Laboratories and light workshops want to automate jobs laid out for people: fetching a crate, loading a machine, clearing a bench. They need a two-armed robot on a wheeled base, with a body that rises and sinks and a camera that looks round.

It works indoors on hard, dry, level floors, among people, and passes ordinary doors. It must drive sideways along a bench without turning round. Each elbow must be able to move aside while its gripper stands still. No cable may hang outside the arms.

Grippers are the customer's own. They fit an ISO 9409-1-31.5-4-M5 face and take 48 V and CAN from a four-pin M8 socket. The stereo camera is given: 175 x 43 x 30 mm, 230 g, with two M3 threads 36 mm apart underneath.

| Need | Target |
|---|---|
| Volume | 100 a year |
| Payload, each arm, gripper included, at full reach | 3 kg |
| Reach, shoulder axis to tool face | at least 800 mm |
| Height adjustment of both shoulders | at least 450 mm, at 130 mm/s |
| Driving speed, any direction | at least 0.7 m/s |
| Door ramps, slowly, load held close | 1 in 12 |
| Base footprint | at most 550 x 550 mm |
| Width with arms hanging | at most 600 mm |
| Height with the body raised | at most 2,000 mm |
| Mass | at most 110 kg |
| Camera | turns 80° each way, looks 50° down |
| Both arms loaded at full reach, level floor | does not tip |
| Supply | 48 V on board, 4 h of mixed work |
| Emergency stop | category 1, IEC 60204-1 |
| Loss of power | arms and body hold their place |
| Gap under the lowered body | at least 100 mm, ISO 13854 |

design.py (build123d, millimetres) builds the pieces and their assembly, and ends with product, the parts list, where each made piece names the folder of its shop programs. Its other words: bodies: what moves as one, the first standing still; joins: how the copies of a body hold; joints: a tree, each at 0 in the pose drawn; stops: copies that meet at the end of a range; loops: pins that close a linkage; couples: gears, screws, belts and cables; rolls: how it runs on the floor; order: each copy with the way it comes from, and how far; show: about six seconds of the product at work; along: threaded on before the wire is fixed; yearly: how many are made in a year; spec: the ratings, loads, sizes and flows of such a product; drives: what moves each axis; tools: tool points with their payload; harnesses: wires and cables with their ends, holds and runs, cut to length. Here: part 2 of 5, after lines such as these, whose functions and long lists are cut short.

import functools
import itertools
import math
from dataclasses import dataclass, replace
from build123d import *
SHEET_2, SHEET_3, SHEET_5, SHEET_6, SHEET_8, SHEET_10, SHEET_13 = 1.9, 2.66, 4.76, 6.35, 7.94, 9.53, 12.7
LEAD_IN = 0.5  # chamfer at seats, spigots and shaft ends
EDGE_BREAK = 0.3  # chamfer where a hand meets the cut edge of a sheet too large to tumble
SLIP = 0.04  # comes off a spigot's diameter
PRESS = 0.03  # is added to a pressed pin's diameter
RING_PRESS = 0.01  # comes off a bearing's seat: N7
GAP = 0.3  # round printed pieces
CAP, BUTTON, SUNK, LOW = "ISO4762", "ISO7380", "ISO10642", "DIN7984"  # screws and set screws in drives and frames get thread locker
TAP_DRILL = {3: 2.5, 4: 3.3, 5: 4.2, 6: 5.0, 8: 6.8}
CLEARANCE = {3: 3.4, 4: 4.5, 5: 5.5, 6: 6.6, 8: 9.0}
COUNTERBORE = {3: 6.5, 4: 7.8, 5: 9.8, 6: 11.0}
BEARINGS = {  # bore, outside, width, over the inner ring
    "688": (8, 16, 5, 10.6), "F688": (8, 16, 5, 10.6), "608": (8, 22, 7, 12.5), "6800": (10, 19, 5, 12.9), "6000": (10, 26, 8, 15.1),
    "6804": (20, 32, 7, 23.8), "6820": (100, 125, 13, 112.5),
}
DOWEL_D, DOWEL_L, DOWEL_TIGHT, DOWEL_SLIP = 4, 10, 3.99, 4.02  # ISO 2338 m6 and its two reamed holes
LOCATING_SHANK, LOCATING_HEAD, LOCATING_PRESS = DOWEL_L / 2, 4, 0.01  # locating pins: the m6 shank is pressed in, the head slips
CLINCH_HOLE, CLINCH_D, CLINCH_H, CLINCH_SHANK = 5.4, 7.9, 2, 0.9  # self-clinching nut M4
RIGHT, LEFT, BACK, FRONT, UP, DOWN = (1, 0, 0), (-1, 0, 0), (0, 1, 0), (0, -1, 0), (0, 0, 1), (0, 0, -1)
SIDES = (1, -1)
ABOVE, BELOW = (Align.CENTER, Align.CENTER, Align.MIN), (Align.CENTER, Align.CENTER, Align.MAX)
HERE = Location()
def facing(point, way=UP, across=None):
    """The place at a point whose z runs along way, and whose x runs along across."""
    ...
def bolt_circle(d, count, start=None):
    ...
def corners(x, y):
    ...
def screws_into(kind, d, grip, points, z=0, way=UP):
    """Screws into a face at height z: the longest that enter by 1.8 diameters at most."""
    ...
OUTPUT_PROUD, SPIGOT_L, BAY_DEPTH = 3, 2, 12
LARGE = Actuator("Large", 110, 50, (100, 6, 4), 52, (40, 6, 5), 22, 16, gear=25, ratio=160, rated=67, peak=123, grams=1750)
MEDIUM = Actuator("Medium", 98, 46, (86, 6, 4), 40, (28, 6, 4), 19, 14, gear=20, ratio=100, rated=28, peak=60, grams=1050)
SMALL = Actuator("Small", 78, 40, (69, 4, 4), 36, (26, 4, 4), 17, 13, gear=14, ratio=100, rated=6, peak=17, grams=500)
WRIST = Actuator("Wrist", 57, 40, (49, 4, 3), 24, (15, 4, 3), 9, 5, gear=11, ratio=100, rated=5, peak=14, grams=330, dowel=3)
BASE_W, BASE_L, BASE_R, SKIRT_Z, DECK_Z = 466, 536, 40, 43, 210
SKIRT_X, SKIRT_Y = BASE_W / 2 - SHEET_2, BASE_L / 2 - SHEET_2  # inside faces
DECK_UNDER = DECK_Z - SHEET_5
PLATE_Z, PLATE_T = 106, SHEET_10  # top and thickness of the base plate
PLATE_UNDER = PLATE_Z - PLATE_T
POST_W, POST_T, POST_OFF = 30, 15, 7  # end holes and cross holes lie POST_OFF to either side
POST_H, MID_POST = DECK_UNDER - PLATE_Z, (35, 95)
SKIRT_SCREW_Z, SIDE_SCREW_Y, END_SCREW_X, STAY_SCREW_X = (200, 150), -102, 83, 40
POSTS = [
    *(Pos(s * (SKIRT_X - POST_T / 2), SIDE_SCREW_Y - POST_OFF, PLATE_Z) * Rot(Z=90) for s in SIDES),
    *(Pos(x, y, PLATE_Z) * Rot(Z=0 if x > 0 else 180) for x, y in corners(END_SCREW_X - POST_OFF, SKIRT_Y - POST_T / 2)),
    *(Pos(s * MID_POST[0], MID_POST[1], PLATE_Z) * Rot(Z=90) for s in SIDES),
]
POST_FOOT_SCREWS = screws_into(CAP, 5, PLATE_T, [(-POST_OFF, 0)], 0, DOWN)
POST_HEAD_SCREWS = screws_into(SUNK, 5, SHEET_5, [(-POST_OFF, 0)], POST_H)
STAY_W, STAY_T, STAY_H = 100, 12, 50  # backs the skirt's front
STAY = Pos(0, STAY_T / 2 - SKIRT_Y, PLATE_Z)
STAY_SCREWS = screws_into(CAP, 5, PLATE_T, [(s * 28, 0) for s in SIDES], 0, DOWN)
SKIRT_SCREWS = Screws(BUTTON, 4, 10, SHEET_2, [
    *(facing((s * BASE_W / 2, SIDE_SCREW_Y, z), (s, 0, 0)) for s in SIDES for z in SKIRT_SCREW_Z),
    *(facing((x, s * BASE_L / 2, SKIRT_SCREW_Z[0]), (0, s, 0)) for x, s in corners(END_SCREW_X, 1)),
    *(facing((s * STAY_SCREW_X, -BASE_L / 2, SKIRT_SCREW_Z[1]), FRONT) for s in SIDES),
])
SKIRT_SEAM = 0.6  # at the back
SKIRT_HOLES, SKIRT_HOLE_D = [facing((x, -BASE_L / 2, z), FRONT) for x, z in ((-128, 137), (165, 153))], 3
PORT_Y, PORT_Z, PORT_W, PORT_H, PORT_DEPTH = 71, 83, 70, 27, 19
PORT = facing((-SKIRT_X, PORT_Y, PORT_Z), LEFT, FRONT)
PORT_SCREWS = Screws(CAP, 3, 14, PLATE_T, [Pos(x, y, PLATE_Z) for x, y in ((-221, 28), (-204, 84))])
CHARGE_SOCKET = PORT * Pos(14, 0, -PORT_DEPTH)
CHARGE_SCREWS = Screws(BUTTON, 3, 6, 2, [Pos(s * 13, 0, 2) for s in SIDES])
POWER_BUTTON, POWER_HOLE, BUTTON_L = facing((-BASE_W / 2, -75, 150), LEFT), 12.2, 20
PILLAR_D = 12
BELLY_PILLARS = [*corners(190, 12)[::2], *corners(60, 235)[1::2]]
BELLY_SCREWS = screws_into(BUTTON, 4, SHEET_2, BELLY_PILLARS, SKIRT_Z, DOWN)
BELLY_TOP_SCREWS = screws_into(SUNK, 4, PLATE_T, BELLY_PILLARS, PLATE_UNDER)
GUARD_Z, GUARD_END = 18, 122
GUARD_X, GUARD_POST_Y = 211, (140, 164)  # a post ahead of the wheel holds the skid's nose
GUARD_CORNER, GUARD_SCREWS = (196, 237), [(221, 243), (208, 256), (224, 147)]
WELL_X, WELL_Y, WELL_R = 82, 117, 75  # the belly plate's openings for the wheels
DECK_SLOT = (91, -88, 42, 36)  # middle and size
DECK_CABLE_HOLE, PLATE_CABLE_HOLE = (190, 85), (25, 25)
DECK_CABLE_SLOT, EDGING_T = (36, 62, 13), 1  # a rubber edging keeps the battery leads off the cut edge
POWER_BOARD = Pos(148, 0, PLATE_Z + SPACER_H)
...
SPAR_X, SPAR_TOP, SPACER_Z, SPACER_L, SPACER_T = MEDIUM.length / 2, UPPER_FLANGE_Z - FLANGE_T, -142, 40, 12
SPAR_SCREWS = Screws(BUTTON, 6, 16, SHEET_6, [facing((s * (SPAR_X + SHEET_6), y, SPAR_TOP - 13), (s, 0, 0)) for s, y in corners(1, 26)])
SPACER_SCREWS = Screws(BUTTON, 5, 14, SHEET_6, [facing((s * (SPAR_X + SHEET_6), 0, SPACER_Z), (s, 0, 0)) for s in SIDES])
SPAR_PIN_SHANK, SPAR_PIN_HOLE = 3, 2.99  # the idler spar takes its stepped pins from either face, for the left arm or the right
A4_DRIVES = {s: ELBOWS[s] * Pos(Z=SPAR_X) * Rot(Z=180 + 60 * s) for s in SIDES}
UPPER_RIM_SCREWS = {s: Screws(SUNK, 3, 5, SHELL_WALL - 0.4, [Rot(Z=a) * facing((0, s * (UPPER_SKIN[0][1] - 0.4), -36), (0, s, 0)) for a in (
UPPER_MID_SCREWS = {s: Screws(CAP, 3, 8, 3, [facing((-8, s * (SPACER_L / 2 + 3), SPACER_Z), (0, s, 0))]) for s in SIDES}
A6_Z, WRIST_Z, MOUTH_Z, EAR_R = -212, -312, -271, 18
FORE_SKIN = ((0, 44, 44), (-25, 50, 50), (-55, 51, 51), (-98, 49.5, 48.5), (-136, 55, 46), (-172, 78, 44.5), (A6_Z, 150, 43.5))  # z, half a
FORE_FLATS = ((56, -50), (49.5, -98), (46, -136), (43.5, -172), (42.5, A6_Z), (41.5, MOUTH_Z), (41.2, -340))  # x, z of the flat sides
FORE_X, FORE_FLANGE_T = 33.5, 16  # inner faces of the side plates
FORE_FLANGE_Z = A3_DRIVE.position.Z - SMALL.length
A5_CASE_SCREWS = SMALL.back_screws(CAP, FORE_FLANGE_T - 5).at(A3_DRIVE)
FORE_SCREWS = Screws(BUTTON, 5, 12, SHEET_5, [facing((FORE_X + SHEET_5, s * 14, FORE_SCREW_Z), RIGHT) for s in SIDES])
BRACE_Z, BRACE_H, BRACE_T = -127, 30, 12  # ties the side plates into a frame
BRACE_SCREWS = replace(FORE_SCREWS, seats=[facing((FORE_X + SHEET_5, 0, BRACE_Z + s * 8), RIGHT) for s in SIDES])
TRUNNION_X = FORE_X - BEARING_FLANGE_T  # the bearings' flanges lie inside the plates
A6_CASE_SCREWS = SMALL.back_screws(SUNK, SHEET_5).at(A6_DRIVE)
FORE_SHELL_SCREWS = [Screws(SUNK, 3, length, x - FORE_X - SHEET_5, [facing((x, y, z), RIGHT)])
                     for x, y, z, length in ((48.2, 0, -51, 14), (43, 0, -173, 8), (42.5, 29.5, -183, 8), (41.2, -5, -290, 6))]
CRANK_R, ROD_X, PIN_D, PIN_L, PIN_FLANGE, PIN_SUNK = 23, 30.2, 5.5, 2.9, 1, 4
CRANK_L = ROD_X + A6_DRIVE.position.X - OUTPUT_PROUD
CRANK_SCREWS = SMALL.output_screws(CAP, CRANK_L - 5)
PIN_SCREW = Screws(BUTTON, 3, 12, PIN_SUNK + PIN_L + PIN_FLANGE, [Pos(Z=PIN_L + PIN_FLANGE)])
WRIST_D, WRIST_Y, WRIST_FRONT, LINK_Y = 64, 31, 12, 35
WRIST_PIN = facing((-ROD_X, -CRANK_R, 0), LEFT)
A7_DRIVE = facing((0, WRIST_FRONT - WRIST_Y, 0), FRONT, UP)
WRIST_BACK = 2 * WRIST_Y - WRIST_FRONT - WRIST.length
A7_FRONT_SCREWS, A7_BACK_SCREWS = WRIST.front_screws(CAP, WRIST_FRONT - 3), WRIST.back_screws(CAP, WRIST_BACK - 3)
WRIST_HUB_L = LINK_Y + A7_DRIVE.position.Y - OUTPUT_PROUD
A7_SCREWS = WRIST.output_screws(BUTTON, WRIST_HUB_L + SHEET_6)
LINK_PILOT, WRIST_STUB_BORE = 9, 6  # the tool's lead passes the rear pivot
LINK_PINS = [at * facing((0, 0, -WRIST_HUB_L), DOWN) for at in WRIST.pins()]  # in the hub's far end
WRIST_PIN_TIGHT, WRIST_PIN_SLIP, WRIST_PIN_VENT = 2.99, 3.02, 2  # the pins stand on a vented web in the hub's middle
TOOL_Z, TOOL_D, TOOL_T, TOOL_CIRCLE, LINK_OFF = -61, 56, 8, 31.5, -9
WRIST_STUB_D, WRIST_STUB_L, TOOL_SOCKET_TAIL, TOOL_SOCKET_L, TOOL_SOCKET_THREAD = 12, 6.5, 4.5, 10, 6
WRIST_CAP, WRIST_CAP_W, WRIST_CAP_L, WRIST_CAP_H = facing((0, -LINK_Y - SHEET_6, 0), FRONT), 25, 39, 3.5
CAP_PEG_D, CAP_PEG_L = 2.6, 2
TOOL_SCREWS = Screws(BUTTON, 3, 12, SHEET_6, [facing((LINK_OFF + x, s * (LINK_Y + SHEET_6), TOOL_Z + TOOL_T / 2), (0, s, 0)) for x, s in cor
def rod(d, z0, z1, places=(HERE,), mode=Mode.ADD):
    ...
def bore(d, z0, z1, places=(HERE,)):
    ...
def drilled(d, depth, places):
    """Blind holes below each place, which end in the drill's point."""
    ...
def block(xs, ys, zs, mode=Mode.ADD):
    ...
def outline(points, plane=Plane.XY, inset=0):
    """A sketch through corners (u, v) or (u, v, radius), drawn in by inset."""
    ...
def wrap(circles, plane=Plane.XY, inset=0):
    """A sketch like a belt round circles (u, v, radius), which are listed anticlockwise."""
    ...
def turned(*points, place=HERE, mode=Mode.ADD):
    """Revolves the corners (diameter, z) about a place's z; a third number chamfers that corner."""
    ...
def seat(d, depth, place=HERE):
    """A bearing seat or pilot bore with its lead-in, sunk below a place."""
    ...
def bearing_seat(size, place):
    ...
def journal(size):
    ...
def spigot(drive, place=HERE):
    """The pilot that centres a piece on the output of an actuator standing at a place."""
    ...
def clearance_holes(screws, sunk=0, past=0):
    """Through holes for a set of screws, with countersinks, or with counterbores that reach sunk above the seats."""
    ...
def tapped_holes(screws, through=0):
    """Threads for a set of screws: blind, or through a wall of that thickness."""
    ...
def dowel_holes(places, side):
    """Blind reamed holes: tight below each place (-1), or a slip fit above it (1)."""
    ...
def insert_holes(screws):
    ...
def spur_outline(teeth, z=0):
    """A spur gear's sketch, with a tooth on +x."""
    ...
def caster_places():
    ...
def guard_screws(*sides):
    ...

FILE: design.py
def make_base_plate():
    servo = COLUMN * LIFT_MOTOR
    with BuildPart() as plate:
        with BuildSketch(Plane.XY.offset(PLATE_UNDER)):
            RectangleRounded(2 * SKIRT_X - 1, 2 * SKIRT_Y - 1, BASE_R - 2)
            for d, spots in ((OPENING_D, corners(CASTER_X, CASTER_Y)), (36.3, [(0, COLUMN_Y)]),
                             (MAST_D + 0.2, [(MAST[0], COLUMN_Y + MAST[1])]), (34, [PLATE_CABLE_HOLE]),
                             (3, [(POWER_BOARD.position.X + x, y) for x, y in POWER_BOARD_HOLES])):
                with Locations(*spots):
                    Circle(d / 2, mode=Mode.SUBTRACT)
            for d, places in ((LIFT_PILOT + 0.3, [servo]), (7, LIFT_MOTOR_SCREWS.at(servo).seats)):
                with Locations(*[(p.position.X, p.position.Y + (BELT_SLACK - BELT_TAKE_UP) / 2) for p in places]):
                    SlotCenterToCenter(BELT_SLACK + BELT_TAKE_UP, d, rotation=90, mode=Mode.SUBTRACT)
        extrude(amount=PLATE_T)
        for screws in (CASTER_SCREWS.at(*caster_places()), POST_FOOT_SCREWS.at(*POSTS), STAY_SCREWS.at(STAY), OUTER_SCREWS.at(COLUMN),
                       BELLY_TOP_SCREWS, PORT_SCREWS, guard_screws(*SIDES), WEIGHT_SCREWS, UPPER_WEIGHT_SCREWS.at(UPPER_WEIGHT)):
            clearance_holes(screws)
        for screws in (SUPPORT_SCREWS.at(COLUMN), RELAY_SCREWS.at(RELAY), CONTACTOR_SCREWS.at(*CONTACTORS)):
            tapped_holes(screws, through=PLATE_T)
    return plate.part


def make_counterweight():
    """Hangs under the base plate; it clears a belly pillar and the screws of four posts."""
    with BuildPart() as weight:
        with Locations((0, WEIGHT_Y, PLATE_UNDER)):
            Box(WEIGHT_W, WEIGHT_L, WEIGHT_H, align=BELOW)
        bore(PILLAR_D + 2, PLATE_UNDER, PLATE_UNDER - WEIGHT_H, BELLY_PILLARS)
        bore(COUNTERBORE[5], 0, WEIGHT_H, POST_FOOT_SCREWS.at(*POSTS).seats)
        tapped_holes(WEIGHT_SCREWS)
    return weight.part


def make_upper_counterweight():
    with BuildPart() as weight:
        Box(UPPER_WEIGHT_W, WEIGHT_H, WEIGHT_H, align=ABOVE)
        tapped_holes(UPPER_WEIGHT_SCREWS)
        tapped_holes(CHOPPER_SCREWS.at(Pos(Z=WEIGHT_H)))
    return weight.part


def make_post():
    with BuildPart() as post:
        Box(POST_W, POST_T, POST_H, align=ABOVE)
        tapped_holes(POST_FOOT_SCREWS)
        tapped_holes(POST_HEAD_SCREWS)
        bore(4, -POST_T, POST_T, [facing((POST_OFF, 0, z - PLATE_Z), FRONT) for z in SKIRT_SCREW_Z])
    return post.part


def make_front_stay():
    with BuildPart() as stay:
        Box(STAY_W, STAY_T, STAY_H, align=ABOVE)
        tapped_holes(STAY_SCREWS)
        bore(4, -STAY_T, STAY_T, [facing((s * STAY_SCREW_X, 0, SKIRT_SCREW_Z[1] - PLATE_Z), FRONT) for s in SIDES])
    return stay.part


def make_skirt():
    with BuildPart() as skirt:
        with BuildSketch(Plane.XY.offset(SKIRT_Z)):
            RectangleRounded(BASE_W, BASE_L, BASE_R)
            RectangleRounded(2 * SKIRT_X, 2 * SKIRT_Y, BASE_R - SHEET_2, mode=Mode.SUBTRACT)
            with Locations((0, SKIRT_Y)):
                Rectangle(SKIRT_SEAM, 10, mode=Mode.SUBTRACT)
        extrude(amount=DECK_UNDER - SKIRT_Z)
        chamfer(skirt.edges().filter_by(Axis.Z).group_by(Axis.Y)[-1].group_by(lambda e: abs(e.center().X))[0], EDGE_BREAK)
        chamfer(skirt.edges().group_by(Axis.Z)[0], EDGE_BREAK)
        with BuildSketch(Plane(PORT)):
            RectangleRounded(PORT_W, PORT_H, 2)
        extrude(amount=SHEET_2, mode=Mode.SUBTRACT)
        chamfer(skirt.faces().sort_by(Axis.X)[0].inner_wires().edges(), EDGE_BREAK)
        bore(POWER_HOLE, 0, -SHEET_2, [POWER_BUTTON])
        bore(SKIRT_HOLE_D, 0, -SHEET_2, SKIRT_HOLES)
        clearance_holes(SKIRT_SCREWS)
        with BuildSketch(Plane(DOOR)):
            RectangleRounded(DOOR_W, DOOR_H, DOOR_R)
        extrude(amount=-SHEET_2, mode=Mode.SUBTRACT)
        bore(CLINCH_HOLE, 0, -SHEET_2, DOOR_NUTS)
    return skirt.part


def make_fuse_door():
    with BuildPart() as door:
        with BuildSketch():
            RectangleRounded(DOOR_W + 2 * DOOR_LAP[0], DOOR_H + 2 * DOOR_LAP[1], DOOR_R)
        extrude(amount=SHEET_2)
        clearance_holes(DOOR_SCREWS)
    return door.part


def make_deck():
    with BuildPart() as deck:
        with BuildSketch(Plane.XY.offset(DECK_UNDER)):
            RectangleRounded(BASE_W, BASE_L, BASE_R)
            with Locations((0, COLUMN_Y)):
                add(octagon(OUTER_W + 2, OUTER_CHAMFER + 0.5), mode=Mode.SUBTRACT)
            with Locations(DECK_SLOT[:2]):
                RectangleRounded(*DECK_SLOT[2:], 4, mode=Mode.SUBTRACT)
            with Locations(DECK_CABLE_HOLE):
                RectangleRounded(*DECK_CABLE_SLOT, mode=Mode.SUBTRACT)
        extrude(amount=SHEET_5)
        fillet(deck.faces().sort_by(Axis.Z)[-1].outer_wire().edges(), 3)
        clearance_holes(POST_HEAD_SCREWS.at(*POSTS))
        clearance_holes(HOUSE_FOOT_SCREWS)
        tapped_holes(BATTERY_SCREWS.at(BATTERY), through=SHEET_5)
    return deck.part


def make_belly_plate():
    with BuildPart() as plate:
        with BuildSketch(Plane.XY.offset(SKIRT_Z)):
            Rectangle(BASE_W - 1, 2 * SKIRT_Y - 24)
            with Locations(*corners(BASE_W / 2, BASE_L / 2)):
                RectangleRounded(BASE_W - 2 * WELL_X, BASE_L - 2 * WELL_Y, WELL_R, mode=Mode.SUBTRACT)
        extrude(amount=-SHEET_2)
        chamfer(plate.edges().filter_by(Axis.Z, reverse=True), EDGE_BREAK)
        clearance_holes(BELLY_SCREWS)
    return plate.part


def make_pillar(length):
    with BuildPart() as pillar:
        rod(PILLAR_D, 0, length)
        tapped_holes(screws_into(CAP, 4, 1, [(0, 0)], length))
        tapped_holes(screws_into(CAP, 4, 1, [(0, 0)], 0, DOWN))
    return pillar.part


def make_port_pocket():
    """The base plate is its roof."""
    wall = 3
    with BuildPart() as pocket:
        block((-SKIRT_X, PORT_DEPTH + 2.5 - SKIRT_X), (PORT_Y - PORT_W / 2 - 14, PORT_Y + PORT_W / 2 + wall), (PORT_Z - PORT_H / 2 - wall, PLATE_UNDER))
        block((-SKIRT_X, PORT_DEPTH + 13 - SKIRT_X), (PORT_Y - PORT_W / 2 - 14, PORT_Y + 19), (PORT_Z - PORT_H / 2 - wall, PLATE_UNDER))
        with BuildSketch(Plane(Pos(Z=wall) * PORT)):
            RectangleRounded(PORT_W, PORT_H + 2 * wall, 2)
        extrude(amount=-PORT_DEPTH, mode=Mode.SUBTRACT)
        with Locations(CHARGE_SOCKET):
            Box(19, 12, 14, align=BELOW, mode=Mode.SUBTRACT)
        insert_holes(CHARGE_SCREWS.at(CHARGE_SOCKET))
        insert_holes(PORT_SCREWS)
    return pocket.part


def make_corner_guard(side):
    """A skid under a rear corner, outside the wheel's sweep."""
    skid, post = (0.5, GUARD_Z, SKIRT_Z - GAP), (SHEET_2 + GAP, SKIRT_Z - GAP, PLATE_UNDER)
    with BuildPart() as guard:
        for (inset, z0, z1), x0, (y0, y1) in ((skid, 185, (CASTER_Y, BASE_L)), (skid, GUARD_X, (GUARD_END, CASTER_Y)),
                                              (post, GUARD_CORNER[0], (GUARD_CORNER[1], BASE_L)), (post, GUARD_X, GUARD_POST_Y)):
            with BuildSketch(Plane.XY.offset(z0)):
                RectangleRounded(BASE_W - 2 * inset, BASE_L - 2 * inset, BASE_R - inset)
                with Locations((x0, y0)):
                    Rectangle(BASE_W, y1 - y0, align=Align.MIN, mode=Mode.INTERSECT)
                with Locations((CASTER_X, CASTER_Y)):
                    Circle(SWEEP_R, mode=Mode.SUBTRACT)
            extrude(amount=z1 - z0)
        ramp = [(GUARD_END, GUARD_Z), (GUARD_END + 24, GUARD_Z), (GUARD_END, SKIRT_Z - 3)]
        extrude(outline(ramp, Plane.YZ), amount=BASE_W, both=True, mode=Mode.SUBTRACT)
        insert_holes(guard_screws(1))
    return guard.part if side > 0 else mirror(guard.part, Plane.YZ)


def rear_housing_body(wall=0):
    roof = Plane((HOUSE_X, 0, EAVE_Z), z_dir=(RIDGE_Z - EAVE_Z, 0, HOUSE_X - TOWER_X))
    facet = Plane((0, HOUSE_FRONT, EAVE_Z), z_dir=(0, EAVE_Z - RIDGE_Z, TOWER_FRONT - HOUSE_FRONT))
    hip = Plane((TOWER_X, TOWER_FRONT, RIDGE_Z), z_dir=roof.z_dir + facet.z_dir).offset(-2)
    plan = [(-10, HOUSE_FRONT), (HOUSE_X, HOUSE_FRONT, 30), (HOUSE_X, HOUSE_BACK, 16), (-10, HOUSE_BACK)]
    with BuildPart() as body:
        extrude(outline(plan, Plane.XY.offset(DECK_Z), wall), amount=RIDGE_Z - DECK_Z, dir=UP)
        for plane in (roof, facet, hip):
            split(bisect_by=plane.offset(-wall), keep=Keep.BOTTOM)
        split(bisect_by=Plane.YZ)
    return body.part


def make_rear_housing(side):
    """One half; the halves and the tower are bonded and painted as one"""
    fan = FAN_SCREWS.at(FAN)
    with BuildPart() as room:
        add(rear_housing_body(HOUSE_WALL))
        block((HOUSE_PILLARS[0][0] - 8, HOUSE_X), (HOUSE_PILLARS[0][1] - 8, HOUSE_BACK), (HOUSE_SEAT_Z, RIDGE_Z), Mode.SUBTRACT)
        block((0, 9), (HOUSE_FRONT, FRONT_PILLAR_Y + 8), (HOUSE_SEAT_Z, RIDGE_Z), Mode.SUBTRACT)
        bore(9, -fan.grip, -fan.grip - 10, fan.seats)
    with BuildPart() as housing:
        add(rear_housing_body())
        add(room.part, mode=Mode.SUBTRACT)
        with BuildSketch(Plane.YZ.offset(HOUSE_X)):
            with Locations((VENT_Y, VENT_Z)), GridLocations(VENT_PITCH, 19.5, VENT_COUNT, 2):
                SlotOverall(16.5, 7, rotation=90)
        extrude(amount=-HOUSE_WALL - 1, mode=Mode.SUBTRACT)
        clearance_holes(HOUSE_SCREWS, sunk=60)
        block((0, COUNTERBORE[4] / 2), (HOUSE_FRONT, FRONT_PILLAR_Y), (HOUSE_SEAT_Z + 22, RIDGE_Z), Mode.SUBTRACT)
        insert_holes(fan)
    return housing.part if side > 0 else mirror(housing.part, Plane.YZ)


def tower_body(wall=0):
    run = (TOWER_PEAK - TOWER_FRONT) / (TOWER_TOP - RIDGE_Z)
    profile = [(TOWER_FRONT - 20 * run, RIDGE_Z - 20), (HOUSE_BACK, RIDGE_Z - 20), (HOUSE_BACK, TOWER_BACK_Z, 10), (TOWER_PEAK, TOWER_TOP, 10)]
    with BuildPart() as body:
        extrude(outline(profile, Plane.YZ, wall), amount=TOWER_X - wall, both=True)
        chamfer([e for e in body.edges() if abs(e.center().X) > 1 and e.center().Z > RIDGE_Z], 4 - 0.6 * wall)
        split(bisect_by=Plane.XY.offset(RIDGE_Z))
    return body.part


def make_tower():
    with BuildPart() as tower:
        add(tower_body())
        add(tower_body(HOUSE_WALL), mode=Mode.SUBTRACT)
        bore(22.3, 1, -HOUSE_WALL - 1, [STOP_BUTTON])  # IEC 60947-5-1
        bore(POWER_HOLE, 0, -HOUSE_WALL, [RESET_BUTTON, *BASE_RELEASES.values()])
    return tower.part


# ================================================================ caster
def make_caster_housing():
    """A flange round the ring bearing, and over it a thin-walled gear case with a pad for each servo."""
    half, r = [(*OUTER_EAR, 7), (0, 0, HOUSING_R), (*INNER_EAR, 8), (STEER_CENTRES + 25, 25, 7)], BEARINGS["6820"][1] / 2
    with BuildPart() as housing:
        extrude(wrap([(x, -y, r) for x, y, r in half] + half[::-1], Plane.XY.offset(PLATE_Z)), amount=HOUSING_FLANGE, dir=UP)
        with BuildSketch(Plane.XY.offset(PLATE_Z)) as case:
            Circle(r)
            with Locations((STEER_CENTRES, 0), (-DRIVE_CENTRES, 0)):
                RectangleRounded(SERVO_W, SERVO_W, 5)
            fillet([v for v in case.vertices() if abs(math.hypot(v.X, v.Y) - r) < 0.01], 10)
        extrude(amount=HOUSING_TOP - PLATE_Z)
        bearing_seat("6820", facing((0, 0, PLATE_Z), DOWN))
        with BuildSketch(Plane.XY.offset(PLATE_Z)):
            Circle(r - HOUSING_WALL)
            with Locations((STEER_CENTRES, 0)):
                Circle(SERVO_W / 2 - HOUSING_WALL)
        extrude(amount=HOUSING_ROOF - PLATE_Z, mode=Mode.SUBTRACT)
        for place in (STEER_SERVO, DRIVE_SERVO):
            seat(SERVO_PILOT, HOUSING_TOP - HOUSING_ROOF, place)
        tapped_holes(SERVO_SCREWS.at(STEER_SERVO, DRIVE_SERVO))
        tapped_holes(CASTER_SCREWS)
        bore(8, 0, SENSOR_L, [HOME_SENSOR])
    return housing.part


def make_turntable():
    inside, rim = BEARINGS["6820"][0] + RING_PRESS, 107
    with BuildPart() as table:
        turned((0, TABLE_Z), (rim, TABLE_Z, LEAD_IN), (rim, PLATE_Z), (inside, PLATE_Z), (inside, TABLE_TOP, LEAD_IN), (0, TABLE_TOP))
        seat(10, TABLE_TOP - TABLE_Z, Pos(Z=TABLE_TOP))
        # One bore takes both bearings of the upright shaft, shut in between its lip and the steering gear.
        seat(BEARINGS["608"][1] - RING_PRESS, TABLE_TOP - TABLE_Z - SHAFT_LIP, Pos(SHAFT_X, -TRAIL, TABLE_TOP))
        bore(BEARINGS["608"][1] - 3, TABLE_Z, TABLE_TOP, [(SHAFT_X, -TRAIL)])
        for d, spot in GEAR_WINDOWS[2:]:
            bore(d, TABLE_Z + 4, TABLE_TOP, [spot])
        bore(DOWEL_SLIP, 0, TABLE_TOP - TABLE_Z, [Pos(X=s * LEG_X) * LEG_DOWEL for s in SIDES])
        clearance_holes(FORK_SCREWS)
    return table.part


def make_fork_leg():
    near, far = LEG_Y - LEG_W / 2, LEG_Y + LEG_W / 2
    with BuildPart() as leg:
        with BuildSketch(Plane.YZ):
            add(outline([(near, TABLE_Z), (near, 73, 8), (-TRAIL - 18, 48, 10), (6 - TRAIL, 35, 12), (far, 74, 20), (far, TABLE_Z)]))
            with Locations((-TRAIL, AXLE_Z)):
                Circle(AXLE_SPIGOT / 2, mode=Mode.SUBTRACT)
        extrude(amount=SHEET_8 / 2, both=True)
        tapped_holes(LEG_SCREWS)
        dowel_holes([LEG_DOWEL], -1)
    return leg.part


def make_steering_gear():
    with BuildPart() as gear:
        extrude(spur_outline(STEER_TEETH, TABLE_TOP), amount=GEAR_W, dir=UP)
        bore(11, TABLE_TOP, IDLER_Z)
        for d, spot in GEAR_WINDOWS:
            bore(d, TABLE_TOP, IDLER_Z, [spot])
        clearance_holes(FORK_SCREWS, sunk=5)
    return gear.part

def make_idler_post():
    top = IDLER_Z + IDLER_W - 0.1
    with BuildPart() as post:
        turned((0, TABLE_Z + 2), (10 + PRESS, TABLE_Z + 2, LEAD_IN), (10 + PRESS, TABLE_TOP), (11 - SLIP, TABLE_TOP), (11 - SLIP, IDLER_Z, 0.3),
               (journal("688"), IDLER_Z), (journal("688"), top, 0.3), (0, top))
        tapped_holes(IDLER_SCREW)
    return post.part


def make_idler_gear():
    with BuildPart() as gear:
        extrude(spur_outline(IDLER_TEETH), amount=IDLER_W, dir=UP)
        bore(14, 0, IDLER_W)
        bearing_seat("688", Pos(Z=IDLER_W))
        bearing_seat("688", Rot(X=180))
    return gear.part


def make_pinion(length, screw_in=SET_SCREW_IN, on_bearing=False):
    """The hub's end is z = 0, with a nose where it stands on an inner ring; its set screw bears on the shaft's flat."""
    end = [(10.5, 0), (10.5, 1), (PINION_HUB, 1, LEAD_IN)] if on_bearing else [(PINION_HUB, 0, LEAD_IN)]
    with BuildPart() as pinion:
        turned((0, 0), *end, (PINION_HUB, length - GEAR_W), (0, length - GEAR_W))
        extrude(spur_outline(PINION_TEETH, length - GEAR_W), amount=GEAR_W, dir=UP)
        bore(SHAFT_D, 0, length)
        bore(4, 0, PINION_HUB, [facing((0, 0, screw_in), RIGHT)])
    return pinion.part


def make_drive_shaft():
    top, end = TABLE_TOP + PINION_L, SHAFT_D - SLIP
    with BuildPart() as shaft:
        turned((0, SHAFT_FOOT), (end, SHAFT_FOOT, 0.4), (end, TABLE_Z + SHAFT_LIP - 0.5), (journal("608"), TABLE_Z + SHAFT_LIP),
               (journal("608"), TABLE_TOP), (end, TABLE_TOP + 0.5), (end, top, 0.4), (0, top))
        for z in (TABLE_Z - SET_SCREW_IN, TABLE_TOP + SET_SCREW_IN):
            block((SHAFT_FLAT, SHAFT_D), (-SHAFT_D, SHAFT_D), (z - 4, z + 4), Mode.SUBTRACT)
    return shaft.part


def make_wheel_hub():
    z, dish = HUB_W / 2, HUB_DISH
    with BuildPart() as hub:
        turned((22, z), (HUB_D, z, 1), (HUB_D, -z, 1), (HUB_D - 8, -z), (HUB_D - 16, dish - z), (22, dish - z))
        seat(BEARINGS["6000"][1] - RING_PRESS, CROWN_PILOT + BEARINGS["6000"][2], Pos(Z=z))
        bearing_seat("6000", facing((0, 0, dish - z), DOWN))
        tapped_holes(CROWN_SCREWS)
    return hub.part


def make_axle():
    z, d = AXLE_L / 2, AXLE_SPIGOT - SLIP / 2
    end, shoulder = z + AXLE_SPIGOT_L, HUB_DISH - HUB_W / 2
    with BuildPart() as axle:
        turned((0, -end), (d, -end, LEAD_IN), (d, -z), (AXLE_COLLAR, -z, LEAD_IN), (AXLE_COLLAR, shoulder), (journal("6000"), shoulder),
               (journal("6000"), z - 0.5, LEAD_IN), (d, z - 0.5), (d, end, LEAD_IN), (0, end))
        tapped_holes(AXLE_SCREWS)
    return axle.part


def make_ring_spacer(inside, outside, length):
    """Bears on inner rings, so that no screw clamps through a bearing's balls."""
    with BuildPart() as spacer:
        turned((inside, 0), (outside, 0, 0.3), (outside, length, 0.3), (inside, length))
    return spacer.part


# ================================================================ lift
def octagon(width, cut, plane=Plane.XY, inset=0):
    a, b = width / 2, width / 2 - cut
    return outline([(a, -b), (a, b), (b, a), (-b, a), (-a, b), (-a, -b), (-b, -a), (b, -a)], plane, inset)


def tube_section(width, cut, wall, port, thread, fin=False):
    """An extruded tube with a screw port in each corner."""
    with BuildSketch() as section:
        add(octagon(width, cut))
        add(octagon(width, cut, inset=wall), mode=Mode.SUBTRACT)
        with Locations(*corners(port, port)):
            Circle(thread / 2 + 2.6)
            Circle(TAP_DRILL[thread] / 2, mode=Mode.SUBTRACT)
        if fin:
            with Locations((FIN_X, FIN_Y - FIN_T)):
                Rectangle(width / 2 - wall - FIN_X, FIN_T, align=Align.MIN)
    return section.sketch


OUTER_SECTION, INNER_SECTION = (OUTER_W, OUTER_CHAMFER, OUTER_WALL, OUTER_PORT, 8), (INNER_W, INNER_CHAMFER, INNER_WALL, INNER_PORT, 6, True)


def pad_pegs(pads):
    return [pad * Pos(X=s * PAD_PEG_X) for pad in pads for s in SIDES]


def gib_screws(pads, proud=0):
    """The tips of the screws behind a row's floating pads."""
    return [pad * facing((s * GIB_X, 0, proud), DOWN) for pad in pads[:2] for s in SIDES]


def make_outer_tube():
    inside, r = OUTER_W / 2 - OUTER_WALL, MOUTH_RUN_OUT
    with BuildPart() as tube:
        with BuildSketch(Plane.XY.offset(PLATE_Z)):
            add(tube_section(*OUTER_SECTION))
        extrude(amount=OUTER_TOP - PLATE_Z)
        tapped_holes(OUTER_SCREWS, through=17)
        bore(PAD_PEG, 0, -OUTER_WALL, pad_pegs(UPPER_PADS))
        bore(4, 0, OUTER_WALL, gib_screws(UPPER_PADS))
        for turn in (Rot(Z=a) for a in range(0, 360, 90)):
            with BuildSketch(Plane(turn * facing((0, inside, PLATE_Z + MOUTH_LEAD - r), BACK))):
                SlotCenterToCenter(PAD_W, 2 * r)
            extrude(amount=2 * MOUTH_LEAD, taper=45, mode=Mode.SUBTRACT)
    return tube.part


def make_inner_tube():
    edge, top = INNER_W / 2, CAP_PLATE_Z
    with BuildPart() as tube:
        with BuildSketch(Plane.XY.offset(INNER_Z)):
            add(tube_section(*INNER_SECTION))
        extrude(amount=CAP_PLATE_Z - INNER_Z)
        tapped_holes(INNER_SCREWS, through=13)
        tapped_holes(CAP_PLATE_SCREWS, through=13)
        bore(PAD_PEG, 0, -INNER_WALL, pad_pegs(LOWER_PADS))
        bore(4, 0, INNER_WALL, gib_screws(LOWER_PADS))
        bore(GIB_ACCESS, INNER_W / 2, INNER_W, gib_screws(LOWER_PADS))
        for turn in (Rot(Z=a) for a in range(0, 360, 90)):
            extrude(outline([(edge - MOUTH_LEAD, top), (edge, top), (edge, top - MOUTH_LEAD)], Plane(turn * Plane.XZ.location)), amount=edge, both=True, mode=Mode.SUBTRACT)
    return tube.part


def make_guide_pad(floating):
    """z = 0 lies on the tube that carries it. A fixed pad's pegs are pressed in; a floating pad's slide, with its spring in a pocket between them."""
    back, peg = (PAD_FLOAT, PAD_PEG - PEG_PLAY) if floating else (0, PAD_PEG + 2 * PRESS)
    end, (run, drop) = PAD_H / 2, PAD_RAMP
    with BuildPart() as pad:
        with BuildSketch(Plane.XY.offset(back)):
            RectangleRounded(PAD_W, PAD_H, 3)
        extrude(amount=PAD_T - back)
        for s in SIDES:
            extrude(outline([(s * (end - run), PAD_T), (s * end, PAD_T), (s * end, PAD_T - drop)], Plane.YZ), amount=PAD_W, both=True, mode=Mode.SUBTRACT)
        for place in pad_pegs([HERE]):
            turned((0, back), (peg, back), (peg, -INNER_WALL, LEAD_IN), (0, -INNER_WALL), place=place)
        if floating:
            bore(PAD_SPRING_D + 1, back, PAD_SPRING_FITTED)
    return pad.part


def make_nut_plate():
    with BuildPart() as plate:
        extrude(octagon(INNER_W, INNER_CHAMFER, Plane.XY.offset(NUT_PLATE_Z)), amount=SHEET_13, dir=UP)
        bore(SCREW_D + 3, NUT_PLATE_Z, INNER_Z)
        bore(MAST_D + 3, NUT_PLATE_Z, INNER_Z, [MAST])
        clearance_holes(INNER_SCREWS)
        tapped_holes(NUT_SCREWS, through=SHEET_13)
    return plate.part


def make_mast():
    with BuildPart() as mast:
        rod(MAST_D, PLATE_UNDER, SCREW_TOP)
        bore(MAST_D - 2 * MAST_WALL, PLATE_UNDER, SCREW_TOP)
    return mast.part


MAST_FLANK = 30  # the slant of the head's front flank; the set screw stands square to it
MAST_SET_SCREW = Pos(*MAST) * Rot(Z=MAST_FLANK) * facing((0, -MAST_D / 2, MAST_HEAD_Z + MAST_HEAD_T / 2), FRONT)


def make_mast_head():
    """Holds the screw's top bearing; the trunk is tied to its finger."""
    x, y = MAST
    rise = (12 - x) * math.tan(math.radians(MAST_FLANK))
    plan = [(x - 5, LOOP_Y - 3.5, 2), (x - 5, 12, 6), (x - 12.5, y + 8, 6), (x - 12.5, y - 3, 6), (x + 2, y - 17.5, 6), (14, y - 17.5 + rise, 8), (14, 13, 8),
            (-16, 13, 4), (-22, 0, 4), (x + 3, 0, 4), (x + 3, LOOP_Y - 3.5, 2)]
    with BuildPart() as head:
        extrude(outline(plan, Plane.XY.offset(MAST_HEAD_Z)), amount=MAST_HEAD_T, dir=UP)
        bore(MAST_SEAT, MAST_HEAD_Z, SCREW_TOP, [MAST])
        bore(17, MAST_HEAD_Z, SCREW_TOP)
        bearing_seat("6800", Pos(Z=SCREW_TOP))
        bore(4, -1, 15, [MAST_SET_SCREW])
        bore(4.5, -6, 6, [facing((x, LOOP_Y - 8, MAST_HEAD_Z + MAST_HEAD_T / 2), RIGHT)])
    return head.part


def make_stop_collar():
    """Clamped on the screw's shoulder under the top bearing, so that an overrun closes its force within the screw."""
    nose, top = BEARINGS["6800"][3] - 0.3, SCREW_TOP - BEARINGS["6800"][2] - SCREW_SHOULDER
    with BuildPart() as collar:
        turned((10.1, 0), (BUFFER_D, 0, 0.3), (BUFFER_D, STOP_COLLAR_T, 0.3), (nose, STOP_COLLAR_T), (nose, top), (10.1, top))
    return collar.part


def make_buffer():
    with BuildPart() as buffer:
        rod(BUFFER_D, 0, BUFFER_H)
        bore(SCREW_D + 2, 0, BUFFER_H)
    return buffer.part


# ================================================================ shoulder
def make_shoulder_ring():
    lip = RING_SEAT + RING_WALL
    with BuildPart() as ring:
        turned((0, 0), (RING_D, 0, LEAD_IN), (RING_D, RING_STRAIGHT), (RING_NOSE_D, RING_L), (0, RING_L))
        seat(LARGE.d + 0.1, RING_SEAT, Rot(X=180))
        seat(HUB_DISC_D + 4, RING_L - lip, Pos(Z=RING_L))
        bore(LARGE.output_d + 4, RING_SEAT, lip)
        bore(A1_PIN_HOLE, 0, RING_WALL, A1_STOPS.values())
        drilled(12, RING_STRAIGHT - 3.5, [facing((*spot, 0), DOWN) for k, spot in enumerate(bolt_circle(RING_CIRCLE, 24, 0)) if k % 4])  # lighten it
        clearance_holes(A1_CASE_SCREWS)
        tapped_holes(RING_SCREWS)
    return ring.part


def make_shoulder_hub():
    """A disc on the output of A1, with two lugs for the plates that hold A2."""
    top, neck = OUTPUT_PROUD + HUB_T, OUTPUT_PROUD + HUB_NECK
    with BuildPart() as hub:
        rod(LARGE.output_d, OUTPUT_PROUD, neck)
        rod(HUB_DISC_D, neck, top)
        spigot(LARGE)
        with BuildSketch(Plane.XY.offset(top)):
            with Locations(*[(0, s * sum(HUB_LUG_Y) / 2) for s in SIDES]):
                RectangleRounded(LARGE.length, HUB_LUG_Y[1] - HUB_LUG_Y[0], 2)
        extrude(amount=HUB_LUG)
        seat(LARGE.bore, top, Pos(Z=top))
        swing = A1_RANGE[1] - A1_RANGE[0] + 4
        with BuildSketch(Plane.XY.offset(neck)):
            SlotArc(Edge.make_circle(A1_STOP_R, start_angle=-swing / 2, end_angle=swing / 2), A1_PIN_D + 1)
        extrude(amount=3.5, mode=Mode.SUBTRACT)
        clearance_holes(A1_SCREWS)
        dowel_holes(LARGE.pins(), -1)
        tapped_holes(HUB_SCREWS.at(HUB.inverse()))
    return hub.part


def make_shoulder_plate(side):
    """The plate on the front (1) or the back (-1) of A2."""
    tail, r = HUB_FACE - HUB_T, LARGE.d / 2 + 2
    with BuildPart() as plate:
        with BuildSketch(Plane.XY.offset(side * LARGE.length / 2)):
            add(wrap([(0, 0, r), (tail - 4, 4 - HUB_LUG_Y[1], 4), (tail - 4, HUB_LUG_Y[1] - 4, 4)]))
            with Locations((tail, 0)):
                RectangleRounded(26, 18, 3, mode=Mode.SUBTRACT)
            Circle((LARGE.output_d + 4 if side > 0 else STUB_D) / 2, mode=Mode.SUBTRACT)
        extrude(amount=side * SHEET_6)
        clearance_holes(HUB_SCREWS)
        clearance_holes(A2_FRONT_SCREWS if side > 0 else A2_BACK_SCREWS)
        if side > 0:
            tapped_holes(DRUM_SCREWS, through=SHEET_6)
        else:
            bore(3.2, 0, -DRUM_Z, [(PLATE_TIE_X, s * 3.6) for s in SIDES])
    return plate.part


def make_shoulder_cover():
    plate = LARGE.length / 2 + SHEET_6
    with BuildPart() as cover:
        with BuildSketch():
            Circle(DRUM_R)
            Rectangle(DRUM_R, 2 * DRUM_R, align=(Align.MIN, Align.CENTER))
        extrude(amount=DRUM_Z, both=True)
        fillet([e for e in cover.edges() if abs(e.center().Z) > DRUM_Z - 1 and e.center().X < DRUM_R - 1], 2)
        with BuildSketch(Plane.XY.offset(plate)):
            Circle(DRUM_R - DRUM_WALL)
            Rectangle(DRUM_R, 2 * (DRUM_R - DRUM_WALL), align=(Align.MIN, Align.CENTER))
        extrude(amount=-2 * plate - 1, mode=Mode.SUBTRACT)
        bore(LARGE.output_d + 4, 0, DRUM_Z)
        with BuildSketch():
            SlotCenterPoint((DRUM_R, 0), (0, 0), STUB_COLLAR + 3)
        extrude(amount=-DRUM_Z, mode=Mode.SUBTRACT)
        clearance_holes(DRUM_SCREWS)
    return cover.part


def make_pivot_stub():
    """The hollow pivot of an idler cheek; z = 0 is the outer face of the plate that it is pressed into."""
    collar = SHOULDER.inner - LARGE.length / 2 - SHEET_6 - STUB_FLOAT
    end = collar + STUB_FLOAT + BEARINGS["6804"][2]
    with BuildPart() as stub:
        turned((STUB_BORE, -6, 1), (STUB_D + STUB_PRESS, -6, LEAD_IN), (STUB_D + STUB_PRESS, 0), (STUB_COLLAR, 0), (STUB_COLLAR, collar),
               (journal("6804"), collar), (journal("6804"), end, LEAD_IN), (STUB_BORE, end, 1))
    return stub.part


# ================================================================ yokes
@functools.cache
def yoke_skin(yoke):
    ball = yoke.skin[0][1]
    with BuildPart() as skin:
        with BuildSketch():
            with BuildLine():
                CenterArc((0, 0), ball, 90, 90)
                slope = Vector(yoke.skin[-1]) - Vector(yoke.skin[-2])
                Spline(*yoke.skin, tangents=((1, 0), slope.normalized()))
                Polyline(yoke.skin[-1], (yoke.length, 0), (-ball, 0))
            make_face()
        revolve(axis=Axis.X)
    return skin.part


def between_cheeks(yoke, relief=0):
    """The room between the cheeks, seen from the side. The bridge's slopes and waist are relieved, so that each cheek bears on one flat, under its screws."""
    knee, waist, far = yoke.knee - relief, yoke.waist - relief, yoke.length + 10
    ankle = knee + yoke.inner - waist
    half = [(-far, yoke.inner), (knee, yoke.inner, KNEE_R), (ankle, waist, KNEE_R), (far, waist)]
    return outline(half + [(p[0], -p[1], *p[2:]) for p in half[::-1]], Plane.XZ)


def cap_outline(yoke, z, inset=0):
    lower = [(x, -y, r) for x, y, r in yoke.cap]
    upper = [c for k, c in enumerate(yoke.cap) if c[1] or 0 < k < len(yoke.cap) - 1]
    return wrap(lower + upper[::-1], Plane.XY.offset(z), inset)


def make_cheek(yoke, side, capped=True):
    """The driven cheek (1) is bolted to the output; the idler cheek (-1) holds a bearing and leads the cable."""
    far, face = yoke.length + 10, yoke.drive.length / 2
    with BuildPart() as cheek:
        add(yoke_skin(yoke))
        block((-far, far), (-far, far), (side, -side * far), Mode.SUBTRACT)
        extrude(between_cheeks(yoke), amount=far, both=True, mode=Mode.SUBTRACT)
        if capped:
            extrude(cap_outline(yoke, side * yoke.seat), amount=far, dir=(0, 0, side), mode=Mode.SUBTRACT)
        else:
            block((-far, far), (-far, far), (yoke.seat, far), Mode.SUBTRACT)
            with BuildSketch(Plane.XY.offset(yoke.seat - 2.5)):
                SlotCenterPoint((yoke.length, 0), (yoke.drive_ties[0][0] + 3, 0), 24)
            extrude(amount=far, mode=Mode.SUBTRACT)
        with BuildSketch(Plane.XY.offset(side * yoke.inner)):
            SlotArc(Edge.make_circle(yoke.pocket[0], start_angle=75, end_angle=285), yoke.pocket[1])
        extrude(amount=CHEEK_POCKET, dir=(0, 0, side), mode=Mode.SUBTRACT)
        if side > 0:
            rod(yoke.drive.output_d, face + OUTPUT_PROUD, yoke.inner)
            spigot(yoke.drive, Pos(Z=face))
            clearance_holes(yoke.hub_screws(), sunk=20)
            dowel_holes(yoke.drive.pins(Pos(Z=face)), -1)
        else:
            bearing_seat("6804", Pos(Z=-yoke.inner))
            bore(BEARINGS["6804"][1] - 4, 0, -far)
            with BuildSketch(Plane.XY.offset(-yoke.inner - 3)):  # cable channel
                SlotCenterPoint(((yoke.window + 26) / 2, 0), (yoke.window, 0), CABLE_WAY)
            extrude(amount=-far, mode=Mode.SUBTRACT)
            bore(CABLE_WAY, 0, -far, [(yoke.window, 0)])
            bore(3.2, 0, -far, [(yoke.window - CHEEK_TIE, s * 3.6) for s in SIDES])
        clearance_holes(yoke.ties(side), sunk=30)
        dowel_holes(yoke.dowels(side), 1)
    return cheek.part


def make_bridge(yoke):
    far, (ridge, eave) = yoke.length + 10, yoke.roof
    with BuildPart() as bridge:
        add(yoke_skin(yoke), rotation=(90, 0, 0))
        extrude(between_cheeks(yoke, BRIDGE_RELIEF), amount=far, both=True, mode=Mode.INTERSECT)
        half = [ridge, eave, (far, eave[1])]
        extrude(outline(half + [(x, -y) for x, y in half[::-1]]), amount=far, both=True, mode=Mode.INTERSECT)
        spigot(yoke.next_drive, yoke.next_place)
        bore(yoke.next_drive.output_holes[0] + 8.5, OUTPUT_PROUD + BRIDGE_FLOOR, far, [yoke.next_place])
        bore(yoke.next_drive.bore, 0, far, [yoke.next_place])
        bore(CABLE_WAY, 0, -far, [(yoke.window, 0)])
        bore(DOWEL_TIGHT, -1, STOP_PIN_L, yoke.stop_pins)
        bore(DOWEL_D - 0.2, -2, 0, yoke.stop_pins)
        if yoke is SHOULDER:  # a small hole in each slope, square to it
            middle, run = (Vector(ridge) + Vector(eave)) / 2, Vector(eave) - Vector(ridge)
            drilled(3.2, 5, [facing((middle.X, s * middle.Y, 0), (-run.Y, s * run.X, 0)) for s in SIDES])
        clearance_holes(yoke.foot_screws())
        dowel_holes(yoke.next_drive.pins(yoke.next_place), -1)
        dowel_holes(yoke.dowels(*SIDES, relief=BRIDGE_RELIEF), -1)
        for side in SIDES:
            tapped_holes(yoke.ties(side))
    return bridge.part


def make_cap(yoke):
    far = yoke.length + 10
    crown = Plane(Pos(Z=yoke.crown) * Rot(Y=yoke.crown_tilt))
    with BuildPart() as room:
        extrude(cap_outline(yoke, yoke.seat, GAP + CAP_WALL), amount=20, dir=UP)
        split(bisect_by=crown.offset(-CAP_WALL - (0.6 if yoke.crown_tilt else 0)), keep=Keep.BOTTOM)
        split(bisect_by=Plane.XY.offset(yoke.crown - CAP_WALL), keep=Keep.BOTTOM)
        block((yoke.window - 8, far), (-far, far), (0, far), Mode.SUBTRACT)
    with BuildPart() as cap:
        extrude(cap_outline(yoke, yoke.seat, GAP), amount=20, dir=UP)
        split(bisect_by=crown, keep=Keep.BOTTOM)
        fillet(cap.faces().sort_by(Axis.Z)[-1].edges(), 1.2)
        block((yoke.length, far), (-far, far), (0, far), Mode.SUBTRACT)
        add(room.part, mode=Mode.SUBTRACT)
    return cap.part


# ================================================================ upper arm
def make_upper_arm_flange():
    """A cup on the back of A3, with two lugs for the spars."""
    rim = UPPER_FLANGE_Z + FLANGE_RIM
    with BuildPart() as flange:
        rod(2 * (UPPER_SKIN[0][1] - SHELL_WALL), SPAR_TOP, rim)
        seat(MEDIUM.d + 0.1, FLANGE_RIM, Pos(Z=rim))
        with BuildSketch(Plane.XY.offset(SPAR_TOP)):
            with Locations(*[(0, s * 26) for s in SIDES]):
                RectangleRounded(2 * SPAR_X, 18, 2)
        extrude(amount=-FLANGE_LUG)
        with BuildSketch(Plane.XY.offset(SPAR_TOP)):
            RectangleRounded(80, 28, 10)
        extrude(amount=FLANGE_T, mode=Mode.SUBTRACT)
        clearance_holes(A3_CASE_SCREWS)
        tapped_holes(SPAR_SCREWS)
        for screws in UPPER_RIM_SCREWS.values():
            tapped_holes(screws, through=5)
    return flange.part


def make_upper_arm_spar(driven):
    """One of the two plates between which A4 is bolted. The idler spar's pin holes are reamed with the stub's seat, and centre it on A4."""
    r, centre_d = MEDIUM.d / 2 + 2, MEDIUM.output_d + 4 if driven else STUB_D
    with BuildPart() as spar:
        with BuildSketch(Plane.YZ):
            add(outline([(-37, SPAR_TOP, 3), (-37, -105, 30), (-19, -190, 30), (-19, ELBOW_Z), (ELBOW_Y + r - 3, ELBOW_Z),
                         (19, -245, 30), (19, -210, 30), (37, -120, 30), (37, SPAR_TOP, 3)]))
            with Locations((ELBOW_Y, ELBOW_Z)):
                Circle(r)
                Circle(centre_d / 2, mode=Mode.SUBTRACT)
                with Locations(*bolt_circle(*MEDIUM.case_holes[:2], 0)):
                    Circle(CLEARANCE[4] / 2, mode=Mode.SUBTRACT)
            SlotCenterPoint((0, -102), (0, -90), 34, mode=Mode.SUBTRACT)
        extrude(amount=SHEET_6 / 2, both=True)
        for screws in (SPAR_SCREWS, SPACER_SCREWS):
            clearance_holes(screws.at(Pos(X=-SPAR_X - SHEET_6 / 2)))
        if not driven:
            bore(SPAR_PIN_HOLE, 0, -SHEET_6, MEDIUM.back_pins(Pos(X=-SPAR_X - SHEET_6 / 2) * A4_DRIVES[1]))
    return spar.part


def make_spar_spacer():
    with BuildPart() as spacer:
        with Locations((0, 0, SPACER_Z)):
            Box(2 * SPAR_X, SPACER_L, SPACER_T)
        for screws in (SPACER_SCREWS, *UPPER_MID_SCREWS.values()):
            tapped_holes(screws)
    return spacer.part


@functools.cache
def upper_arm_skin(wall=0):
    """A round limb with a scooped front that runs into the elbow's drum; with a wall, the room inside it."""
    rows = [(r - wall, z) for z, r in UPPER_SKIN]
    scoop = [(y + wall, z) for y, z in SCOOP]
    elbow = facing((0, ELBOW_Y, ELBOW_Z), RIGHT)
    with BuildPart() as drum:
        rod(2 * (DRUM_R - wall), wall - ELBOW_X, ELBOW_X - wall, [elbow])
        fillet(drum.edges().filter_by(GeomType.CIRCLE), 3.4 - wall)
    with BuildPart() as skin:
        with BuildSketch(Plane.YZ):
            with BuildLine():
                Spline(*rows[1:], tangents=((0, -1), (-1, -0.8)))
                Polyline(rows[-1], (0, rows[-1][1]), (0, 0), rows[0], rows[1])
            make_face()
        revolve(axis=Axis.Z)
        with BuildSketch(Plane.YZ):
            with BuildLine():
                front, foot = Spline(*scoop), (SCOOP_BLEND[0], SCOOP_BLEND[1] - wall)
                TangentArc(front @ 1, foot, tangent=front % 1)
                Polyline(foot, (-DRUM_R, foot[1]), (-DRUM_R, scoop[0][1]), scoop[0])
            make_face()
        extrude(amount=DRUM_R, both=True, mode=Mode.SUBTRACT)
        for turn in (0, 180):  # dishes in which the cheeks swing
            x = ELBOW_X - wall
            turned((0, x), (128 + wall, x), (168 + wall, x + 20), (0, x + 20), place=elbow * Rot(X=turn, Z=180), mode=Mode.SUBTRACT)
        add(drum.part)
    return skin.part


def make_upper_arm_shell(side):
    """The back (1) or front (-1) half."""
    parting = [(0, 10), (0, -126), (-16, -206), (-16, -350)]
    mid = UPPER_MID_SCREWS[side]
    with BuildPart() as room:
        add(upper_arm_skin(SHELL_WALL))
        bore(11, -mid.grip, 40, mid.seats)
    with BuildPart() as shell:
        add(upper_arm_skin())
        add(room.part, mode=Mode.SUBTRACT)
        bore(MEDIUM.case_holes[0] + 10, -DRUM_R, DRUM_R, [facing((0, ELBOW_Y, ELBOW_Z), RIGHT)])
        half = [(y + side * GAP / 2, z) for y, z in parting] + [(side * 120, -350), (side * 120, 10)]
        extrude(outline(half, Plane.YZ), amount=70, both=True, mode=Mode.INTERSECT)
        block((-30, 30), (parting[-1][0] - 4, parting[-1][0]), (ELBOW_Z, ELBOW_Z - 54.4), Mode.SUBTRACT)  # blunts the front half's lip
        clearance_holes(mid, sunk=40)
        clearance_holes(UPPER_RIM_SCREWS[side], sunk=2, past=1)
    return shell.part


# ================================================================ forearm and wrist
def make_forearm_flange():
    with BuildPart() as flange:
        with BuildSketch(Plane.XY.offset(FORE_FLANGE_Z)):
            Circle(SMALL.d / 2 + 2)
            Rectangle(2 * FORE_X, 2 * SMALL.d, mode=Mode.INTERSECT)
            RectangleRounded(58, 19, 7, mode=Mode.SUBTRACT)
            RectangleRounded(30, 58, 7, mode=Mode.SUBTRACT)
        extrude(amount=-FORE_FLANGE_T)
        clearance_holes(A5_CASE_SCREWS, sunk=6)
        tapped_holes(FORE_SCREWS.at(HERE, Rot(Z=180)))
    return flange.part


def make_forearm_spar(driven):
    """The drive spar carries A6 and leaves its sockets open; the idler spar clears the crank's pin."""
    half = [(22, FORE_FLANGE_Z, 3), (22, -100, 20), (33, -170, 20), (35, A6_Z, 40), (33, -244, 12), (11, -280, 20), (11, WRIST_Z)]
    with BuildPart() as spar:
        with BuildSketch(Plane.YZ.offset(FORE_X)):
            add(outline(half + [(-p[0], *p[1:]) for p in half[::-1]]))
            with Locations((0, WRIST_Z)):
                Circle(13)
                Circle((BEARINGS["F688"][1] - RING_PRESS) / 2, mode=Mode.SUBTRACT)
            with Locations((0, A6_Z)):
                if driven:
                    Circle(CRANK_R + 5, mode=Mode.SUBTRACT)
                else:
                    with PolarLocations(0, 2):
                        SlotArc(Edge.make_circle(CRANK_R, start_angle=-48, end_angle=48), 10, mode=Mode.SUBTRACT)
            SlotCenterPoint((0, -84), (0, -78), 22, mode=Mode.SUBTRACT)
        extrude(amount=SHEET_5)
        clearance_holes(FORE_SCREWS)
        clearance_holes(BRACE_SCREWS)
        if driven:
            clearance_holes(A6_CASE_SCREWS)
        for screws in FORE_SHELL_SCREWS:
            tapped_holes(screws, through=SHEET_5)
    return spar.part


def make_forearm_brace():
    with BuildPart() as brace:
        with Locations((0, 0, BRACE_Z)):
            Box(2 * FORE_X, BRACE_T, BRACE_H)
        tapped_holes(BRACE_SCREWS.at(HERE, Rot(Z=180)))
    return brace.part


@functools.cache
def forearm_skin(wall=0):
    """Round at the elbow, square over A6, and tapering to the wrist between two flat sides."""
    z, a, b = FORE_SKIN[-1]
    taper = ((z, a, b), (MOUTH_Z, a, 32), (WRIST_Z - 22, a, 12))
    flats = [(x - wall, z) for x, z in FORE_FLATS]
    with BuildPart() as skin:
        for rows, ruled in ((FORE_SKIN, False), (taper, True)):
            for z, a, b in rows:
                with BuildSketch(Plane.XY.offset(z)):
                    Ellipse(a - wall + 0.01, b - wall)
            loft(ruled=ruled)
        with BuildSketch(Plane.XZ):
            with BuildLine():
                Spline(*flats)
                Polyline(flats[-1], (200, flats[-1][1]), (200, flats[0][1]), flats[0])
            make_face()
            mirror(about=Plane.YZ)
        extrude(amount=60, both=True, mode=Mode.SUBTRACT)
    return skin.part


def make_forearm_shell():
    with BuildPart() as room:
        add(forearm_skin(SHELL_WALL))
        for screws in FORE_SHELL_SCREWS:
            bore(9, -screws.grip, 10, screws.seats)
    with BuildPart() as shell:
        add(forearm_skin())
        add(room.part, mode=Mode.SUBTRACT)
        block((-60, GAP / 2), (-60, 60), (10, -350), Mode.SUBTRACT)
        block((0, FORE_X + SHEET_5), (-60, 60), (MOUTH_Z + 1, -350), Mode.SUBTRACT)
        with BuildSketch(Plane.YZ):
            with Locations((0, WRIST_Z)):
                Rectangle(60, 40, align=(Align.CENTER, Align.MAX))
                Circle(EAR_R, mode=Mode.SUBTRACT)
        extrude(amount=60, mode=Mode.SUBTRACT)
        for screws in FORE_SHELL_SCREWS:
            clearance_holes(screws, sunk=5)
    return shell.part


def make_wrist_crank():
    """On the output of A6, about that actuator's front face."""
    pin = Pos(0, -CRANK_R, OUTPUT_PROUD + CRANK_L)
    with BuildPart() as crank:
        extrude(wrap([(0, 0, SMALL.output_d / 2 + 1), (0, -CRANK_R, 5.5)], Plane.XY.offset(OUTPUT_PROUD)), amount=CRANK_L, dir=UP)
        spigot(SMALL)
        bore(SMALL.bore, 0, OUTPUT_PROUD + CRANK_L)
        clearance_holes(CRANK_SCREWS, sunk=6)
        dowel_holes(SMALL.pins(), -1)
        bore(PIN_D, 0, -PIN_SUNK, [pin])
        tapped_holes(PIN_SCREW.at(pin))
    return crank.part


def make_wrist_rod():
    length = A6_Z - WRIST_Z
    with BuildPart() as link:
        with BuildSketch() as sketch:
            Rectangle(length, 6, align=(Align.MIN, Align.CENTER))
            with Locations((0, 0), (length, 0)):
                Circle(6.5)
            fillet([v for v in sketch.vertices() if abs(abs(v.Y) - 3) < 0.01], 6)
            with Locations((0, 0), (length, 0)):
                Circle(PIN_D / 2, mode=Mode.SUBTRACT)
        extrude(amount=SHEET_3)
    return link.part

def make_rod_pin():
    """A flanged bronze sleeve that its screw clamps in a socket; the rod's eye runs on it."""
    with BuildPart() as pin:
        turned((3.2, -PIN_SUNK), (PIN_D - SLIP, -PIN_SUNK, 0.3), (PIN_D - SLIP, PIN_L), (8, PIN_L), (8, PIN_L + PIN_FLANGE), (3.2, PIN_L + PIN_FLANGE))
    return pin.part


def make_wrist_drum():
    """Holds A7, and pitches on two trunnions."""
    d, end = journal("F688"), TRUNNION_X + BEARINGS["F688"][2]
    pins = (WRIST_PIN, Pos(X=2 * ROD_X) * WRIST_PIN * Rot(X=180))  # one place for the right arm, and one for the left
    with BuildPart() as drum:
        turned((0, -WRIST.length), (WRIST_D, -WRIST.length), (WRIST_D, WRIST_FRONT, 1.5), (0, WRIST_FRONT), place=A7_DRIVE)
        block((-ROD_X, ROD_X), (-WRIST_D, WRIST_D), (-WRIST_D, WRIST_D), Mode.INTERSECT)
        for s in SIDES:
            turned((0, ROD_X), (10.4, ROD_X), (10.4, TRUNNION_X), (d, TRUNNION_X), (d, end, LEAD_IN), (0, end), place=facing((0, 0, 0), (s, 0, 0)))
        bore(WRIST.d + 0.1, 0, -WRIST.length, [A7_DRIVE])
        bore(WRIST.output_d + 3, 0, WRIST_FRONT, [A7_DRIVE])
        block((-10, 10), (WRIST_Y - WRIST_BACK - BAY_DEPTH - 4, WRIST_Y), (0, WRIST_D), Mode.SUBTRACT)  # cable notch
        clearance_holes(A7_FRONT_SCREWS.at(A7_DRIVE), sunk=4)
        bore(PIN_D, 0, -PIN_SUNK, pins)
        tapped_holes(PIN_SCREW.at(*pins))
    return drum.part


def make_wrist_back():
    """Closes the drum, about the front face of A7."""
    z = -WRIST.length - WRIST_BACK
    with BuildPart() as back:
        turned((16, -WRIST.length), (WRIST_D, -WRIST.length), (WRIST_D, z, 1.5), (16, z))
        bearing_seat("6800", facing((0, 0, z), DOWN))
        clearance_holes(A7_BACK_SCREWS, sunk=4)
    return back.part


def make_wrist_hub():
    with BuildPart() as hub:
        rod(WRIST.output_d, OUTPUT_PROUD, OUTPUT_PROUD + WRIST_HUB_L)
        spigot(WRIST)
        turned((0, 0), (LINK_PILOT - SLIP, 0), (LINK_PILOT - SLIP, 6, LEAD_IN), (0, 6), place=Pos(Z=OUTPUT_PROUD + WRIST_HUB_L))
        clearance_holes(A7_SCREWS)
        bore(WRIST_PIN_TIGHT, 0, -LOCATING_SHANK, WRIST.pins() + LINK_PINS)
        bore(WRIST_PIN_VENT, 0, -WRIST_HUB_L, WRIST.pins())
    return hub.part


def make_wrist_stub():
    """The hollow rear pivot, tapped M8 x 1 for the tool's socket; z = 0 lies on the link that it is pressed into."""
    d, collar = BEARINGS["6800"][3] - 0.3, WRIST_Y - LINK_Y
    end = collar - BEARINGS["6800"][2]
    with BuildPart() as stub:
        turned((WRIST_STUB_BORE, WRIST_STUB_L), (WRIST_STUB_D + PRESS, WRIST_STUB_L, 0.3), (WRIST_STUB_D + PRESS, 0), (15, 0), (15, collar + 1),
               (d, collar + 1), (d, collar), (journal("6800"), collar), (journal("6800"), end, LEAD_IN), (WRIST_STUB_BORE, end, 0.6))
        bore(8, WRIST_STUB_L, 0)
        bore(7, 0, -2)
    return stub.part


def make_tool_link(driven):
    """The front link is screwed and pinned to the hub on the output of A7; the rear one carries the stub."""
    foot = TOOL_Z + TOOL_T
    with BuildPart() as link:
        with BuildSketch(Plane.XZ):
            add(outline([(-13, 16, 11), (13, 16, 11), (13, -27, 11), (LINK_OFF + 5, -27, 3), (LINK_OFF + 5, foot + 5, 3), (LINK_OFF + 11, foot, 2),
                         (LINK_OFF + 11, TOOL_Z, 2), (LINK_OFF - 11, TOOL_Z, 2), (LINK_OFF - 11, foot, 2), (-13, foot + 5, 3)]))
            Circle((LINK_PILOT if driven else WRIST_STUB_D) / 2, mode=Mode.SUBTRACT)
        extrude(amount=SHEET_6 / 2, both=True)
        to_link = Pos(Y=LINK_Y + SHEET_6 / 2)
        clearance_holes(TOOL_SCREWS.at(to_link))
        if driven:
            bore(WRIST_PIN_SLIP, 0, SHEET_6, [to_link * A7_DRIVE * at for at in LINK_PINS])
            clearance_holes(A7_SCREWS.at(to_link * A7_DRIVE))
    return link.part


def make_wrist_cap():
    """Covers the screw heads on the front link. Two pegs place it in the link's pin holes, and shut the pins in."""
    with BuildPart() as cap:
        with BuildSketch(), Locations((0, -4)):
            RectangleRounded(WRIST_CAP_W, WRIST_CAP_L, 11)
        extrude(amount=WRIST_CAP_H)
        fillet(cap.edges().group_by(Axis.Z)[-1], 2)
        bore(WRIST.output_holes[0] + COUNTERBORE[3], 0, 2)
        rod(CAP_PEG_D, -CAP_PEG_L, 2, bolt_circle(WRIST.output_holes[0], 2, 0))
    return cap.part
